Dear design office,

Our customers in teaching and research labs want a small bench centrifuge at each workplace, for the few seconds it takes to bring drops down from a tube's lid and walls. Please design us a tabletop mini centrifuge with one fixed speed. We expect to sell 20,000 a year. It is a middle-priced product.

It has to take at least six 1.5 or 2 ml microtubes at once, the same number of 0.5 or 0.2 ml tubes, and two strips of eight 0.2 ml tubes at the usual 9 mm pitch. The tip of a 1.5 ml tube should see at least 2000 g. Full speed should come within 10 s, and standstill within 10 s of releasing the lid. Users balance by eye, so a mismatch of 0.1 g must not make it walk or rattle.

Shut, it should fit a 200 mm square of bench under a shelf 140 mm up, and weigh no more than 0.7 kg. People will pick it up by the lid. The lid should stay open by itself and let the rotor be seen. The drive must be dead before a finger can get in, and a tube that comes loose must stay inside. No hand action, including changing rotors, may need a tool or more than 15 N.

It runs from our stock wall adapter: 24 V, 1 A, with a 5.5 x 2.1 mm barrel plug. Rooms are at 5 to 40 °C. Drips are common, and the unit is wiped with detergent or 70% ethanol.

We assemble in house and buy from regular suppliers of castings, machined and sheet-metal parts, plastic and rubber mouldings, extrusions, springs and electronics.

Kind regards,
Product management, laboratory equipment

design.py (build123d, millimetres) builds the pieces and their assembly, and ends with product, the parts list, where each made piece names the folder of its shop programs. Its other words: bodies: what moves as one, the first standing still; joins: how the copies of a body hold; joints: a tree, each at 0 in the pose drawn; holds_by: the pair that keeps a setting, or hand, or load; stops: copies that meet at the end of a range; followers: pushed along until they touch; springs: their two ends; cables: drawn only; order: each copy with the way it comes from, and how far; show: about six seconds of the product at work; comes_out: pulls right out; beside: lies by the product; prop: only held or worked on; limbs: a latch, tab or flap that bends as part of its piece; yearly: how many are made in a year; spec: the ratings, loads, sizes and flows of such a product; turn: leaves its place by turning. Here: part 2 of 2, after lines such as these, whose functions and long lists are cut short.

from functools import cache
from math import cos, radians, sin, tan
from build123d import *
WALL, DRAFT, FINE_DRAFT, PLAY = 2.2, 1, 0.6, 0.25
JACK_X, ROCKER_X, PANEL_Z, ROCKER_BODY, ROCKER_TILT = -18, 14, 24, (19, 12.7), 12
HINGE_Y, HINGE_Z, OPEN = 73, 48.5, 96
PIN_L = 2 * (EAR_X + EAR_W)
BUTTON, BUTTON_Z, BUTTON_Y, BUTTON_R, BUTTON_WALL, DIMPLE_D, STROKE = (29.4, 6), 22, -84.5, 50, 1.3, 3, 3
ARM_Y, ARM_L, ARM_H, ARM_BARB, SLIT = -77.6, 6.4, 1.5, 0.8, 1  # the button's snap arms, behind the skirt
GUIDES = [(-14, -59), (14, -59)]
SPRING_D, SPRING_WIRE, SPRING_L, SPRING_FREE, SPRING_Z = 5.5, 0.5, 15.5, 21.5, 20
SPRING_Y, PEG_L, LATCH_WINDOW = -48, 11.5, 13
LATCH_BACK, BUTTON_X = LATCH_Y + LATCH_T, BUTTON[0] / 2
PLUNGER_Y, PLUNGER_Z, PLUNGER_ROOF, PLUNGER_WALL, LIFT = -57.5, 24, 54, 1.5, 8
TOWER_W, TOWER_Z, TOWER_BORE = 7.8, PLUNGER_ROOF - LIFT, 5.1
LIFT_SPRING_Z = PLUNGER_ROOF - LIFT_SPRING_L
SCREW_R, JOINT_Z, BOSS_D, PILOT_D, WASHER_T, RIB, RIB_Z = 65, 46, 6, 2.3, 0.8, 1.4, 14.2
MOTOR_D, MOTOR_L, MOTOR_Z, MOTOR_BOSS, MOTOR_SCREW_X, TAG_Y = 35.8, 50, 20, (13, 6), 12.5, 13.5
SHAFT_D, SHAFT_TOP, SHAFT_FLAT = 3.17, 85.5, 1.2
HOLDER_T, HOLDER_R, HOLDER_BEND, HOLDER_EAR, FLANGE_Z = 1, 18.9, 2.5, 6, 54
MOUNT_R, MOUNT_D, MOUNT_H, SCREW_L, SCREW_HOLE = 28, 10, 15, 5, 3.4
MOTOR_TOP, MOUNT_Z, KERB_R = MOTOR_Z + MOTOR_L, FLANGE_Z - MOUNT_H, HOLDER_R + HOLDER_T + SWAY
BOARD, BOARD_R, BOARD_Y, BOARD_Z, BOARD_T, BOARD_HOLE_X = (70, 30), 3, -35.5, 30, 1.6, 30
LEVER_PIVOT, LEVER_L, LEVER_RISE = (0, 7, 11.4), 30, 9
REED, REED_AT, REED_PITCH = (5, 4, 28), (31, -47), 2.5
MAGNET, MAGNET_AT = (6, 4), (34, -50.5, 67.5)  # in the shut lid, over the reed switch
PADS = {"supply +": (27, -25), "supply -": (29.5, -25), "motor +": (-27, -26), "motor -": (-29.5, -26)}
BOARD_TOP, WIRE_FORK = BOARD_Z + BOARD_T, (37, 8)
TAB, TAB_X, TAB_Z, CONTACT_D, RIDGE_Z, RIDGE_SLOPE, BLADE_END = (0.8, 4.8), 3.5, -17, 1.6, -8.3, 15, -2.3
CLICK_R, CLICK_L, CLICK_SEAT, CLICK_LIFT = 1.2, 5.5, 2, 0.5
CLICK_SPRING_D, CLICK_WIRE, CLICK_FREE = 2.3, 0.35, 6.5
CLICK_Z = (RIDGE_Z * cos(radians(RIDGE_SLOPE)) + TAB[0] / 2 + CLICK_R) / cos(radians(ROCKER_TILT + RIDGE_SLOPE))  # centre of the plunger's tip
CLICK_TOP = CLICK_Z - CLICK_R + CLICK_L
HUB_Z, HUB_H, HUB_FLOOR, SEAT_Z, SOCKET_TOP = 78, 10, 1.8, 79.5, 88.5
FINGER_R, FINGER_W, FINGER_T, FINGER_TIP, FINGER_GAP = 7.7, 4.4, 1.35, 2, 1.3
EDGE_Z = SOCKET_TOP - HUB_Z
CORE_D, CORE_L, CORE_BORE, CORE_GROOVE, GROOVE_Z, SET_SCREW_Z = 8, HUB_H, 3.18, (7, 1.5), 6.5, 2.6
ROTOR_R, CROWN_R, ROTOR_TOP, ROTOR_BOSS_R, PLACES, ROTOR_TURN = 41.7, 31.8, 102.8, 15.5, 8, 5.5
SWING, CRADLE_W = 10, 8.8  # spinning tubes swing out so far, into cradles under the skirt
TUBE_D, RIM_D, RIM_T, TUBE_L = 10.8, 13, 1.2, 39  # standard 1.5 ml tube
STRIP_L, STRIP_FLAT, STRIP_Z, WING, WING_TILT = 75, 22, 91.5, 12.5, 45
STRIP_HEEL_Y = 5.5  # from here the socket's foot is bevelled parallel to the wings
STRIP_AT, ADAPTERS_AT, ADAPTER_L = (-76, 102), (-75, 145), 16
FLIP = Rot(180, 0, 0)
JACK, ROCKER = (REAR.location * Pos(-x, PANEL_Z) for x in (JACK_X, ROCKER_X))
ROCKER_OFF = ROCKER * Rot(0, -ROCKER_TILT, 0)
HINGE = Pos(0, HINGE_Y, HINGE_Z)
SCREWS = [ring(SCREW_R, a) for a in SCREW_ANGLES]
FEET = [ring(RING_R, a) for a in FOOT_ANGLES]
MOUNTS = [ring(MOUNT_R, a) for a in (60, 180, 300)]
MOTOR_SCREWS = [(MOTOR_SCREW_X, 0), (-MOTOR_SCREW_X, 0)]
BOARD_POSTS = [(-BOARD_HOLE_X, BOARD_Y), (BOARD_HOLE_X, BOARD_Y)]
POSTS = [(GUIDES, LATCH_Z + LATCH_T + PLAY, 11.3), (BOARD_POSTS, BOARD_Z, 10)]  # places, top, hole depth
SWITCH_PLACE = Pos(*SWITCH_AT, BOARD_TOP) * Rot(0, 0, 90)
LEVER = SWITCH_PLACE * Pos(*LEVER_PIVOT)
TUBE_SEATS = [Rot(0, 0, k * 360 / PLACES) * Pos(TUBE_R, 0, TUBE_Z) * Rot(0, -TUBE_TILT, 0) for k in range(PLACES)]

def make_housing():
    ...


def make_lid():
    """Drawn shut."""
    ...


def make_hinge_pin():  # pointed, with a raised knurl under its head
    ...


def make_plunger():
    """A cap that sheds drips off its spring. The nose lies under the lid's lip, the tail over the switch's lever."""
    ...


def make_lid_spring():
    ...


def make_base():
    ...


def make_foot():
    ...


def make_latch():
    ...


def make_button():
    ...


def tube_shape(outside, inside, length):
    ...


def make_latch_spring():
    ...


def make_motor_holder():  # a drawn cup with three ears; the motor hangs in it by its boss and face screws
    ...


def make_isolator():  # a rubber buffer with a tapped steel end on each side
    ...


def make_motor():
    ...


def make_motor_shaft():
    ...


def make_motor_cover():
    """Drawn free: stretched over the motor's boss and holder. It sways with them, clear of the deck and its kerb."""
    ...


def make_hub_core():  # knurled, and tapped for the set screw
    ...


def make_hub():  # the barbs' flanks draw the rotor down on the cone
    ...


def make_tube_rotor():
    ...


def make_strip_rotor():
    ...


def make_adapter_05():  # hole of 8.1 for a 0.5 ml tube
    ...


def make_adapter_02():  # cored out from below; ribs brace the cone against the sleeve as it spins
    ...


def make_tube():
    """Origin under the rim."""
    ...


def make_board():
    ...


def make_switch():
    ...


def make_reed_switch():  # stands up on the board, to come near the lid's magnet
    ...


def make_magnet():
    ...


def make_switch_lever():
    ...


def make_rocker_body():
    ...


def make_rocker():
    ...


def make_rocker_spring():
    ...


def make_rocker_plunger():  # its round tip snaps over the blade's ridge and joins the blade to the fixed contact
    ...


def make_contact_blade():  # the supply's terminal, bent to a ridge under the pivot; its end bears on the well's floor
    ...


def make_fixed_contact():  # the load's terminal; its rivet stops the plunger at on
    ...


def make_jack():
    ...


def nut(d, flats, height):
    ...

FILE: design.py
def socket_screw(length, head, key):
    """An M3 screw with a hexagon socket; head: the outline of a button head, or none for a set screw."""
    top = head[-1][1] if head else 0
    with BuildPart() as screw:
        with BuildSketch(Plane.XZ):
            Polygon((0, -length), (1.15, -length), (1.5, 0.35 - length), (1.5, 0), *head, (0, top), align=None)
        revolve(axis=Axis.Z)
        with BuildSketch(Plane.XY.offset(top)):
            RegularPolygon(key / 2, 6, major_radius=False)
        extrude(amount=-1.2, mode=Mode.SUBTRACT)
    return screw.part


def pan_screw(d, length, head_d, point):
    with BuildPart() as screw:
        with BuildSketch(Plane.XZ):
            Polygon((0, -length), (max(d / 2 - point, 0.3), -length), (d / 2, point - length), (d / 2, 0), (head_d / 2, 0), (head_d / 2, 1.2), (1.7, 2.4), (0, 2.4), align=None)
        revolve(axis=Axis.Z)
        with Locations((0, 0, 2.4)):
            Box(3, 0.7, 2.6, mode=Mode.SUBTRACT)
            Box(0.7, 3, 2.6, mode=Mode.SUBTRACT)
    return screw.part


LID_OPEN = HINGE * Rot(-OPEN, 0, 0) * HINGE.inverse()
TURNED = Rot(0, 0, ROTOR_TURN)
HUB = TURNED * Pos(0, 0, HUB_Z)
SET_SCREW = HUB * Pos(0, -SHAFT_FLAT - 3, SET_SCREW_Z) * Rot(90, 0, 0)
WASHERS = [Pos(x, y, POSTS[0][1]) for x, y in GUIDES]
LYING = Pos(*STRIP_AT) * Rot(WING_TILT, 0, 0) * Pos(0, STRIP_HEEL_Y, -SEAT_Z)  # the strip rotor rests on a bevel, one wing level and one upright
ADAPTERS = [Pos(*ADAPTERS_AT) * place * FLIP for place in GridLocations(15, 15, 4, 4)]

if __name__ == "__main__":
    screw, long_screw, washer = pan_screw(2.9, 9.5, 5.5, 2.3), pan_screw(2.9, 13, 5.5, 2.3), tube_shape(9, 3.2, WASHER_T)
    button_head = socket_screw(SCREW_L, [(2.85, 0), (2.85, 0.25), (2.6, 0.65), (1.2, 1.65)], 2)
    foot, isolator, tube = make_foot(), make_isolator(), make_tube()
    adapter_05, adapter_02 = make_adapter_05(), make_adapter_02()
    assembly = Compound(children=[
        Location() * make_base(),  # Base-1
        *[Pos(x, y) * foot for x, y in FEET],  # Foot
        Location() * make_housing(),  # Housing-1
        *[Pos(x, y, JOINT_Z - 2) * FLIP * long_screw for x, y in SCREWS],  # Case screw
        LID_OPEN * make_lid(),  # Lid-1
        LID_OPEN * Pos(*MAGNET_AT) * make_magnet(),  # Magnet-1
        HINGE * Rot(0, 90, 0) * Pos(0, 0, -PIN_L / 2) * make_hinge_pin(),  # Hinge pin-1
        Pos(0, PLUNGER_Y, LIFT_SPRING_Z) * make_lid_spring(),  # Lid spring-1
        Location() * make_plunger(),  # Plunger-1
        Location() * make_latch(),  # Latch-1
        Location() * make_button(),  # Button-1
        Pos(0, SPRING_Y, SPRING_Z) * Rot(-90, 0, 0) * make_latch_spring(),  # Latch spring-1
        *[place * washer for place in WASHERS],  # Washer
        *[place * Pos(0, 0, WASHER_T) * screw for place in WASHERS],  # Post screw
        *[Pos(x, y, MOUNT_Z) * isolator for x, y in MOUNTS],  # Isolator
        Location() * make_motor_holder(),  # Motor holder-1
        Pos(0, 0, MOTOR_Z) * make_motor(),  # Motor-1
        TURNED * Pos(0, 0, MOTOR_Z) * make_motor_shaft(),  # Motor shaft-1
        *[Pos(x, y, MOTOR_TOP + HOLDER_T) * button_head for x, y in MOTOR_SCREWS],  # Motor screw
        *[Pos(x, y, FLANGE_Z + HOLDER_T) * button_head for x, y in MOUNTS],  # Isolator screw
        *[Pos(x, y, MOUNT_Z - 2) * FLIP * button_head for x, y in MOUNTS],  # Isolator screw
        Location() * make_motor_cover(),  # Motor cover-1
        HUB * make_hub_core(),  # Hub core-1
        HUB * make_hub(),  # Hub-1
        SET_SCREW * socket_screw(3, [], 1.5),  # Set screw-1
        TURNED * make_tube_rotor(),  # Tube rotor-1
        *[TURNED * seat * tube for seat in TUBE_SEATS],  # Tube
        Pos(0, BOARD_Y, BOARD_Z) * make_board(),  # Board-1
        *[Pos(x, y, BOARD_TOP) * screw for x, y in BOARD_POSTS],  # Board screw
        SWITCH_PLACE * make_switch(),  # Lid switch-1
        LEVER * Rot(-LEVER_RISE, 0, 0) * make_switch_lever(),  # Switch lever-1
        Pos(*REED_AT, BOARD_TOP) * make_reed_switch(),  # Reed switch-1
        ROCKER * make_rocker_body(),  # Power switch-1
        ROCKER_OFF * make_rocker(),  # Rocker-1
        ROCKER_OFF * Pos(0, 0, CLICK_TOP) * make_rocker_spring(),  # Rocker spring-1
        ROCKER_OFF * Pos(0, 0, CLICK_Z) * make_rocker_plunger(),  # Rocker plunger-1
        ROCKER * make_contact_blade(),  # Contact blade-1
        ROCKER * make_fixed_contact(),  # Fixed contact-1
        JACK * make_jack(),  # DC socket-1
        JACK * Pos(0, 0, -WALL - 0.5) * tube_shape(16, 8.4, 0.5),  # Socket washer-1
        JACK * Pos(0, 0, -WALL - 4.5) * nut(8, 13, 4),  # Socket nut-1
        LYING * make_strip_rotor(),  # Strip rotor-1
        *[place * adapter_05 for place in ADAPTERS[:PLACES]],  # Half ml adapter
        *[place * adapter_02 for place in ADAPTERS[PLACES:]],  # PCR adapter
    ])


def at(place, *point):
    return list((place * Pos(*point)).position)


def way(place, *direction):
    return list((place * Pos(*direction)).position - place.position)


def copies(name, count, first=1):
    return [f"{name}-{k}" for k in range(first, first + count)]


def made(name, material, finish, **more):
    return {name: {"folder": name.lower().replace(" ", "_"), "material": material, "finish": finish, **more}}


def wire(colour, *points):
    return {"d": 1.4, "finish": f"{colour} plastic", "through": [["frame", list(point), list(heading)] for point, heading in points]}


def tapped(start, end):
    return {"male": False, "d": 3, "pitch": 0.5, "from": list(start), "to": list(end)}


MOTOR = "brushed DC motor 545, 12 V 10 W, 3 ohm, 7000 rpm under load, ball bearings, flatted shaft, leads with XH plug"
ISOLATOR = "rubber buffer 10 x 15, M3 female at both ends, 40 Shore A, 15 N/mm along and 2 N/mm across"
MICROSWITCH = "changeover microswitch with long lever, 30 V 3 A"
POWER_SWITCH = f"snap-in rocker switch 21 x 15, 30 V 6 A, 3.8 N, with a spring of 3.3 N/mm, free length {CLICK_FREE}"
SEATS = [TURNED * seat for seat in TUBE_SEATS]
TOP, BOTTOM, BACK, FRONT = [0, 0, 1], [0, 0, -1], [0, 1, 0], [0, -1, 0]
LID_FRONT = at(LID_OPEN, 0, -76, 52)
AJAR = OPEN - 2.7  # where the plunger holds the released lid
BUTTON_FACE = [0, BUTTON_Y, BUTTON_Z]
ROTOR_RIM = at(TURNED, ROTOR_R, 0, 89)

product = {
    "name": "Tabletop mini centrifuge, 7000 rpm",
    "yearly": 20000,
    "pieces": {
        **made("Housing", "ABS", "#f1f1ed plastic"),
        **made("Base", "ABS", "black plastic"),
        **made("Lid", "PC", "clear #22226e plastic"),
        **made("Button", "PC", "#24243a plastic"),
        **made("Latch", "acetal (POM)", "black plastic"),
        **made("Latch spring", "stainless steel 304", "stainless steel"),
        **made("Lid spring", "stainless steel 304", "stainless steel"),
        **made("Plunger", "acetal (POM)", "black plastic"),
        **made("Hinge pin", "stainless steel 304", "stainless steel"),
        **made("Foot", "rubber NR", "black rubber"),
        **made("Motor cover", "rubber EPDM", "black rubber"),
        **made("Motor holder", "steel DC01", "zinc steel"),
        **made("Hub core", "brass C360", "brass", threads=[tapped((0, -CORE_D / 2, SET_SCREW_Z), (0, 0, SET_SCREW_Z))]),
        **made("Hub", "acetal (POM)", "black plastic"),
        **made("Tube rotor", "PA6-GF30", "#26262c plastic"),
        **made("Strip rotor", "PA6-GF30", "#26262c plastic"),
        **made("Half ml adapter", "PP", "white plastic"),
        **made("PCR adapter", "PP", "white plastic"),
        **made("Board", "FR4", "green"),
        "Motor": {"bought": MOTOR, "material": "steel", "finish": "zinc steel", "grams": 155, "threads": [tapped((x, y, MOTOR_L), (x, y, MOTOR_L - SCREW_L)) for x, y in MOTOR_SCREWS]},
        "Motor shaft": {"bought": MOTOR, "material": "steel", "finish": "steel", "grams": 5},
        "Isolator": {"bought": ISOLATOR, "material": "rubber NR", "finish": "black rubber", "grams": 3, "threads": [tapped((0, 0, 0), (0, 0, SCREW_L)), tapped((0, 0, MOUNT_H), (0, 0, MOUNT_H - SCREW_L))]},
        "Lid switch": {"bought": MICROSWITCH, "material": "PBT", "finish": "black plastic", "grams": 1.6},
        "Switch lever": {"bought": MICROSWITCH, "material": "stainless steel", "finish": "blackened steel", "grams": 0.3},
        "Reed switch": {"bought": "normally open reed switch, 10 to 15 ampere-turns, in an upright case 5 x 4 x 28", "material": "PBT", "finish": "black plastic", "grams": 0.9},
        "Magnet": {"bought": "neodymium disc magnet 6 x 4, magnetised along its axis", "material": "NdFeB, nickel-plated", "finish": "silver", "grams": 0.85},
        "Power switch": {"bought": POWER_SWITCH, "material": "PA6", "finish": "black plastic", "grams": 2},
        "Rocker": {"bought": POWER_SWITCH, "material": "PA6", "finish": "black plastic", "grams": 1},
        "Rocker spring": {"bought": POWER_SWITCH, "material": "spring steel", "finish": "steel", "grams": 0.04},
        "Rocker plunger": {"bought": POWER_SWITCH, "material": "brass", "finish": "silver", "grams": 0.2},
        "Contact blade": {"bought": POWER_SWITCH, "material": "brass", "finish": "silver", "grams": 0.4},
        "Fixed contact": {"bought": POWER_SWITCH, "material": "brass", "finish": "silver", "grams": 0.4},
        "DC socket": {"bought": "JACK 5.5x2.1"},
        "Socket washer": {"bought": "DIN137 M8"},
        "Socket nut": {"bought": "ISO4035 M8x1"},
        "Washer": {"bought": "large washer ISO 7093, 3.2 x 9 x 0.8", "material": "steel", "finish": "zinc steel", "grams": 0.35},
        "Motor screw": {"bought": "ISO7380 M3x5"},
        "Isolator screw": {"bought": "ISO7380 M3x5"},
        "Set screw": {"bought": "ISO4026 M3x3"},
        "Case screw": {"bought": "TAPPING 2.9x13"},
        "Board screw": {"bought": "TAPPING 2.9x9.5"},
        "Post screw": {"bought": "TAPPING 2.9x9.5"},
        "Tube": {"bought": "microtube 1.5 ml with snap cap, filled", "material": "PP", "finish": "translucent #8ccdf0 plastic", "grams": 2.3, "prop": True},
    },
    "bodies": {
        "frame": [], "lid": ["Lid-1", "Magnet-1"], "latch": ["Latch-1"], "button": ["Button-1"], "plunger": ["Plunger-1"], "lever": ["Switch lever-1"],
        "rocker": ["Rocker-1", "Rocker spring-1"], "rocker plunger": ["Rocker plunger-1"],
        "spindle": ["Motor shaft-1", "Hub core-1", "Hub-1", "Set screw-1"], "rotor": ["Tube rotor-1"],
        **{f"tube {k}": [f"Tube-{k}"] for k in range(1, PLACES + 1)},
    },
    "joins": [
        ["Hinge pin-1", "Housing-1", "press"], ["Hub-1", "Hub core-1", "overmould"],
        ["Power switch-1", "Housing-1", "snap"], ["Motor cover-1", "Motor holder-1", "press"],
        ["Reed switch-1", "Board-1", "solder"], ["Magnet-1", "Lid-1", "press"],
        ["Lid switch-1", "Board-1", "solder"], *[[name, "Base-1", "snap"] for name in copies("Foot", 3)],
    ],
    "joints": [
        {"name": "button", "type": "slide", "on": "frame", "moves": "button", "at": BUTTON_FACE, "axis": BACK, "range": [0, STROKE]},
        {"name": "latch", "type": "slide", "on": "frame", "moves": "latch", "at": BUTTON_FACE, "axis": BACK, "range": [0, STROKE]},
        # The lid shuts by pushing the hooks aside, but opens only while the button is held in
        {"name": "lid", "type": "hinge", "on": "frame", "moves": "lid", "at": at(HINGE), "axis": [1, 0, 0], "range": [0, OPEN], "holds_by": ["Latch-1", "Lid-1"]},
        # The plunger raises the released lid only until its lip is over the hooks; a hand lifts it on, and past centre its weight keeps it open
        {"name": "plunger", "type": "slide", "on": "frame", "moves": "plunger", "at": [0, PLUNGER_Y, TOWER_Z], "axis": BOTTOM, "range": [0, LIFT]},
        {"name": "lever", "type": "hinge", "on": "frame", "moves": "lever", "at": at(LEVER), "axis": way(LEVER, 1, 0, 0), "range": [0, 15]},
        {"name": "power", "type": "hinge", "on": "frame", "moves": "rocker", "at": at(ROCKER), "axis": way(ROCKER, 0, 1, 0), "range": [0, 2 * ROCKER_TILT], "holds_by": ["Rocker plunger-1", "Contact blade-1"]},
        {"name": "rocker plunger", "type": "slide", "on": "rocker", "moves": "rocker plunger", "at": at(ROCKER_OFF, 0, 0, CLICK_TOP), "axis": way(ROCKER_OFF, *TOP), "range": [0, CLICK_LIFT]},
        {"name": "spin", "type": "hinge", "on": "frame", "moves": "spindle", "at": [0, 0, MOTOR_TOP], "axis": TOP},
        {"name": "rotor", "type": "slide", "on": "spindle", "moves": "rotor", "at": [0, 0, SEAT_Z], "axis": TOP, "range": [0, 14], "comes_out": True, "holds_by": ["Hub-1", "Tube rotor-1"]},
        *[{"name": f"tube {k}", "type": "turn-slide", "on": "rotor", "moves": f"tube {k}", "at": at(seat, RIM_D / 2, 0, 0), "axis": way(seat, *TOP), "about": way(seat, *FRONT),
           "range": {"slide": [0, TUBE_L], "turn": [0, SWING]}, "comes_out": True} for k, seat in enumerate(SEATS, 1)],
    ],
    "stops": [
        {"joint": "lid", "at": 0, "between": ["Lid-1", "Housing-1"]}, {"joint": "lid", "at": OPEN, "between": ["Lid-1", "Housing-1"]},
        {"joint": "latch", "at": 0, "between": ["Latch-1", "Base-1"]}, {"joint": "latch", "at": STROKE, "between": ["Latch-1", "Base-1"]},
        {"joint": "plunger", "at": 0, "between": ["Plunger-1", "Housing-1"]}, {"joint": "plunger", "at": LIFT, "between": ["Plunger-1", "Base-1"]},
        {"joint": "power", "at": 0, "between": ["Rocker-1", "Power switch-1"]}, {"joint": "power", "at": 2 * ROCKER_TILT, "between": ["Rocker plunger-1", "Fixed contact-1"]},
        # Inward, the button ends with the latch's stop
        {"joint": "button", "at": 0, "between": ["arm 1", "Housing-1"]}, {"joint": "rotor", "at": 0, "between": ["Tube rotor-1", "Hub-1"]},
        *[{"joint": f"tube {k}.slide", "at": 0, "between": [f"Tube-{k}", "Tube rotor-1"]} for k in range(1, PLACES + 1)],
    ],
    "limbs": [
        *[{"name": f"finger {k}", "of": "Hub-1",
           "box": [[side * FINGER_R - 1.8, -FINGER_W / 2 - 0.5, HUB_FLOOR + 0.45], [side * FINGER_R + 1.8, FINGER_W / 2 + 0.5, EDGE_Z + FINGER_TIP + 0.5]],
           "at": at(HUB, side * (FINGER_R - FINGER_T / 2), 0, HUB_FLOOR), "axis": way(HUB, 0, -side, 0), "range": [0, 5]} for k, side in ((1, 1), (2, -1))],
        *[{"name": f"arm {k}", "of": "Button-1",
           "box": [[side * BUTTON_X - 2, ARM_Y - SLIT / 2, BUTTON_Z - 1], [side * BUTTON_X + 2, ARM_Y + ARM_L - 0.1, BUTTON_Z + 1]],
           "at": [side * (BUTTON_X - BUTTON_WALL / 2), ARM_Y + ARM_L, BUTTON_Z], "axis": [0, 0, -side], "range": [0, 6]} for k, side in ((1, 1), (2, -1))],
    ],
    "followers": [
        {"joint": "plunger", "between": ["Plunger-1", "Lid-1"], "toward": -1},
        {"joint": "lever", "between": ["Switch lever-1", "Plunger-1"], "toward": -1},
        {"joint": "latch", "between": ["Latch-1", "Lid-1", "Button-1"], "toward": -1},
        {"joint": "rocker plunger", "between": ["Rocker plunger-1", "Contact blade-1"], "toward": -1},
        *[{"joint": f"finger {k}", "between": [f"finger {k}", "Tube rotor-1"], "toward": -1} for k in (1, 2)],
    ],
    "springs": [
        {"copy": "Latch spring-1", "from": ["frame", [0, SPRING_Y + SPRING_L, SPRING_Z]], "to": ["latch", [0, SPRING_Y, SPRING_Z]]},
        {"copy": "Lid spring-1", "from": ["frame", [0, PLUNGER_Y, LIFT_SPRING_Z]], "to": ["plunger", [0, PLUNGER_Y, PLUNGER_ROOF]]},
        {"copy": "Rocker spring-1", "from": ["rocker", at(ROCKER_OFF, 0, 0, CLICK_SEAT)], "to": ["rocker plunger", at(ROCKER_OFF, 0, 0, CLICK_TOP)]},
    ],
    "cables": [
        wire("red", (at(JACK, 0, 0, -13), FRONT), ((-3, 47, PANEL_Z), (1, 0, 0)), (at(ROCKER, TAB_X, 0, TAB_Z), BACK)),
        wire("red", (at(ROCKER, -TAB_X, 0, TAB_Z), FRONT), ((34, 36, 22), FRONT), ((*WIRE_FORK, 15), FRONT), ((39, -16, 38), TOP), ((*PADS["supply +"], BOARD_TOP + 8), BOTTOM), ((*PADS["supply +"], BOARD_TOP), BOTTOM)),
        wire("black", (at(JACK, 0, 2.5, -13), FRONT), ((8, 41, 19), (1, 0, 0)), ((*WIRE_FORK, 13), FRONT), ((42, -18, 38), TOP), ((*PADS["supply -"], BOARD_TOP + 8), BOTTOM), ((*PADS["supply -"], BOARD_TOP), BOTTOM)),
        wire("red", ((0, -TAG_Y, MOTOR_Z - 6), BOTTOM), ((-10, -8, 12), (-1, 1, 0)), ((-28, -3, 17), (-1, 0, 0)), ((-39, -16, 38), TOP), ((*PADS["motor +"], BOARD_TOP + 8), BOTTOM), ((*PADS["motor +"], BOARD_TOP), BOTTOM)),
        wire("black", ((0, TAG_Y, MOTOR_Z - 6), BOTTOM), ((-10, 8, 12), (-1, -1, 0)), ((-28, 1, 17), (-1, 0, 0)), ((-42, -18, 38), TOP), ((*PADS["motor -"], BOARD_TOP + 8), BOTTOM), ((*PADS["motor -"], BOARD_TOP), BOTTOM)),
    ],
    "beside": ["Strip rotor-1", *copies("Half ml adapter", PLACES), *copies("PCR adapter", PLACES)],
    "order": [
        {"put": ["Base-1"]},
        {"put": copies("Foot", 3), "from": BOTTOM, "travel": 10},
        {"put": ["Latch-1"], "from": TOP, "travel": 35},
        {"put": ["Latch spring-1"], "from": TOP, "travel": 30},  # slipped over the peg and squeezed into its seat
        {"put": copies("Washer", 2), "from": TOP, "travel": 60},
        {"put": copies("Post screw", 2), "from": TOP, "travel": 70},
        {"group": "control", "steps": [{"put": ["Board-1"]}, {"put": ["Lid switch-1", "Switch lever-1"], "from": TOP, "travel": 6}, {"put": ["Reed switch-1"], "from": TOP, "travel": 6}]},
        {"put": ["@control"], "from": TOP, "travel": 65},
        {"put": copies("Board screw", 2), "from": TOP, "travel": 70},
        {"group": "drive", "steps": [
            {"put": ["Motor-1", "Motor shaft-1"]},
            {"put": ["Motor holder-1"], "from": TOP, "travel": 35},
            {"put": copies("Motor screw", 2), "from": TOP, "travel": 20},
            {"put": copies("Isolator", 3), "from": BOTTOM, "travel": 45},
            {"put": copies("Isolator screw", 3), "from": TOP, "travel": 35}]},
        {"put": ["@drive"], "from": TOP, "travel": 40},
        {"put": copies("Isolator screw", 3, 4), "from": BOTTOM, "travel": 45},
        {"put": ["Lid spring-1"], "from": TOP, "travel": 25},
        {"put": ["Plunger-1"], "from": TOP, "travel": 35},
        {"group": "shell", "steps": [
            {"put": ["Housing-1"]},
            {"put": ["Power switch-1", "Rocker-1", "Rocker spring-1", "Rocker plunger-1", "Contact blade-1", "Fixed contact-1"], "from": way(ROCKER, *TOP), "travel": 25},
            {"put": ["DC socket-1"], "from": way(JACK, *TOP), "travel": 22},
            {"put": ["Socket washer-1"], "from": way(JACK, *BOTTOM), "travel": 14},
            {"put": ["Socket nut-1"], "from": way(JACK, *BOTTOM), "travel": 14}]},
        {"put": ["@shell"], "from": TOP, "travel": 85},  # its lead is plugged into the board on the way down
        {"put": copies("Case screw", 4), "from": BOTTOM, "travel": 55},
        {"put": ["Button-1"], "from": FRONT, "travel": 15},
        {"put": ["Motor cover-1"], "from": TOP, "travel": 26},
        {"group": "hub", "steps": [{"put": ["Hub core-1"]}, {"put": ["Hub-1"], "from": TOP, "travel": 12}]},
        {"put": ["@hub"], "from": TOP, "travel": 12},
        {"put": ["Set screw-1"], "from": way(SET_SCREW, *TOP), "travel": 10},
        {"group": "dome", "steps": [{"put": ["Lid-1"]}, {"put": ["Magnet-1"], "from": way(LID_OPEN, *BOTTOM), "travel": 40}]},
        {"put": ["@dome"], "from": [0, 1, 1], "travel": 30},
        {"put": ["Hinge pin-1"], "from": [1, 0, 0], "travel": PIN_L + 5},
        {"put": ["Tube rotor-1"], "from": TOP, "travel": 16},
        *[{"put": [f"Tube-{k}"], "from": way(seat, *TOP), "travel": TUBE_L + 6} for k, seat in enumerate(SEATS, 1)],
        {"put": ["Strip rotor-1", *copies("Half ml adapter", PLACES), *copies("PCR adapter", PLACES)], "from": TOP, "travel": 20},
    ],
    "show": [
        {"move": {"power": 2 * ROCKER_TILT}, "seconds": 0.3},
        {"move": {"lid": OPEN}, "seconds": 1.5},
        {"move": {"spin": 360, **{f"tube {k}.turn": SWING for k in range(1, PLACES + 1)}}, "seconds": 0.5, "steady": True},
        {"move": {"spin": 2520}, "seconds": 1.7, "steady": True},
        {"move": {"button": STROKE, "spin": 2700}, "seconds": 0.2, "steady": True},
        {"move": {"lid": AJAR, "spin": 2880, **{f"tube {k}.turn": 0 for k in range(1, PLACES + 1)}}, "seconds": 0.5, "steady": True},
        {"move": {"button": 0}, "seconds": 0.2}, {"move": {"lid": 0}, "seconds": 1.1},
    ],
    "spec": {
        # The supply is a bought 24 V wall adapter
        # Swung out to 45 degrees, the tubes' ends run 49 mm from the axis
        "volts": 24, "watts": 20, "rpm": 7000, "rcf": 2680, "grams": 500, "range_c": [5, 40],
        "mates": [["Tube rotor-1", "tube 1.5 hole"], ["Tube rotor-1", "tube 2 hole"], ["Strip rotor-1", "pitch 9"], ["Half ml adapter-1", "tube 0.5 hole"], ["PCR adapter-1", "tube 0.2 hole"]],
        "wetted": ["Tube-1"], "meets": ["water", "ethanol"],
        "acts": [
            {"act": "plug in the supply", "mate": "DC barrel plug 5.5 x 2.1", "hold": "Housing-1", "grip": "DC socket-1", "at": at(JACK, 0, 0, 2), "from": 10, "to": 0,
             "by": ["the socket's contact spring"], "curve": [[10, 0], [6, 8], [1, 6], [0, 15]], "source": "usual, 5 to 15 N"},
            {"act": "key press", "joint": "power", "from": 0, "to": 2 * ROCKER_TILT, "grip": "Rocker-1", "at": at(ROCKER, 5, 0, 4.8), "hold": "Housing-1",
             "by": ["Rocker spring-1", ["Rocker plunger-1", "Contact blade-1"]], "curve": [[0, 3.8], [6, 3.4], [ROCKER_TILT, 0.9], [18, -1.5], [2 * ROCKER_TILT, -2]], "source": "worked"},
            {"act": "rotor off", "joint": "rotor", "from": 0, "to": 14, "grip": "Tube rotor-1", "at": ROTOR_RIM, "hold": "Housing-1",
             "by": [["Hub-1", "Tube rotor-1"]], "curve": [[0, 4.5], [0.45, 12], [0.8, 0.8], [4.5, 0.5], [14, 0.5]], "source": "worked"},
            {"act": "rotor on", "joint": "rotor", "from": 14, "to": 0, "grip": "Tube rotor-1", "at": ROTOR_RIM, "hold": "Housing-1",
             "by": [["Hub-1", "Tube rotor-1"]], "curve": [[14, -0.5], [4.7, -0.5], [0.8, 4], [0.45, -5], [0, -2]], "source": "worked"},
            {"act": "turn the rotor to the next place", "joint": "spin", "from": 0, "to": 360 / PLACES, "grip": "Tube rotor-1", "at": ROTOR_RIM, "hold": "Housing-1",
             "by": ["brush friction and cogging of the bought motor"], "curve": [[0, 4], [5, 3], [45, 3]], "source": "worked from the no-load current"},
            {"act": "tube into hole", "joint": "tube 1.slide", "from": TUBE_L, "to": 0, "grip": "Tube-1", "at": at(SEATS[0], 8, 0, RIM_T + 0.5), "hold": "Tube rotor-1",
             "by": [["Tube-1", "Tube rotor-1"]], "curve": [[TUBE_L, -0.02], [0, -0.02]], "source": "worked"},
            {"act": "shut the lid until it latches", "joint": "lid", "from": 0, "to": OPEN, "grip": "Lid-1", "at": LID_FRONT, "hold": "Housing-1",
             "by": ["Lid spring-1", "Latch spring-1", ["Lid-1", "Latch-1"]], "curve": [[0, 0.25], [31, 0], [93, -0.4], [93.3, 0.9], [93.9, 4.3], [94.8, 6.5], [95.1, 3], [95.8, 3.5], [OPEN, 2.6]], "source": "worked"},
            {"act": "press the release button", "joint": "button", "from": 0, "to": STROKE, "grip": "Button-1", "at": BUTTON_FACE, "hold": "Housing-1",
             "by": ["Latch spring-1"], "curve": [[0, 3.7], [2, 4.8], [STROKE, 5]], "source": "worked"},
            {"act": "swing the lid open", "joint": "lid", "from": AJAR, "to": 0, "grip": "Lid-1", "at": LID_FRONT, "hold": "Housing-1",
             "by": ["the lid's weight"], "curve": [[AJAR, 0.42], [60, 0.23], [31, 0], [0, -0.25]], "source": "worked"},
            {"act": "tube from hole", "joint": "tube 1.slide", "from": 0, "to": TUBE_L, "grip": "Tube-1", "at": at(SEATS[0], 9, 0, RIM_T), "hold": "Tube rotor-1",
             "by": [["Tube-1", "Tube rotor-1"]], "curve": [[0, 0.03], [TUBE_L, 0.02]], "source": "worked"},
        ],
    },
}
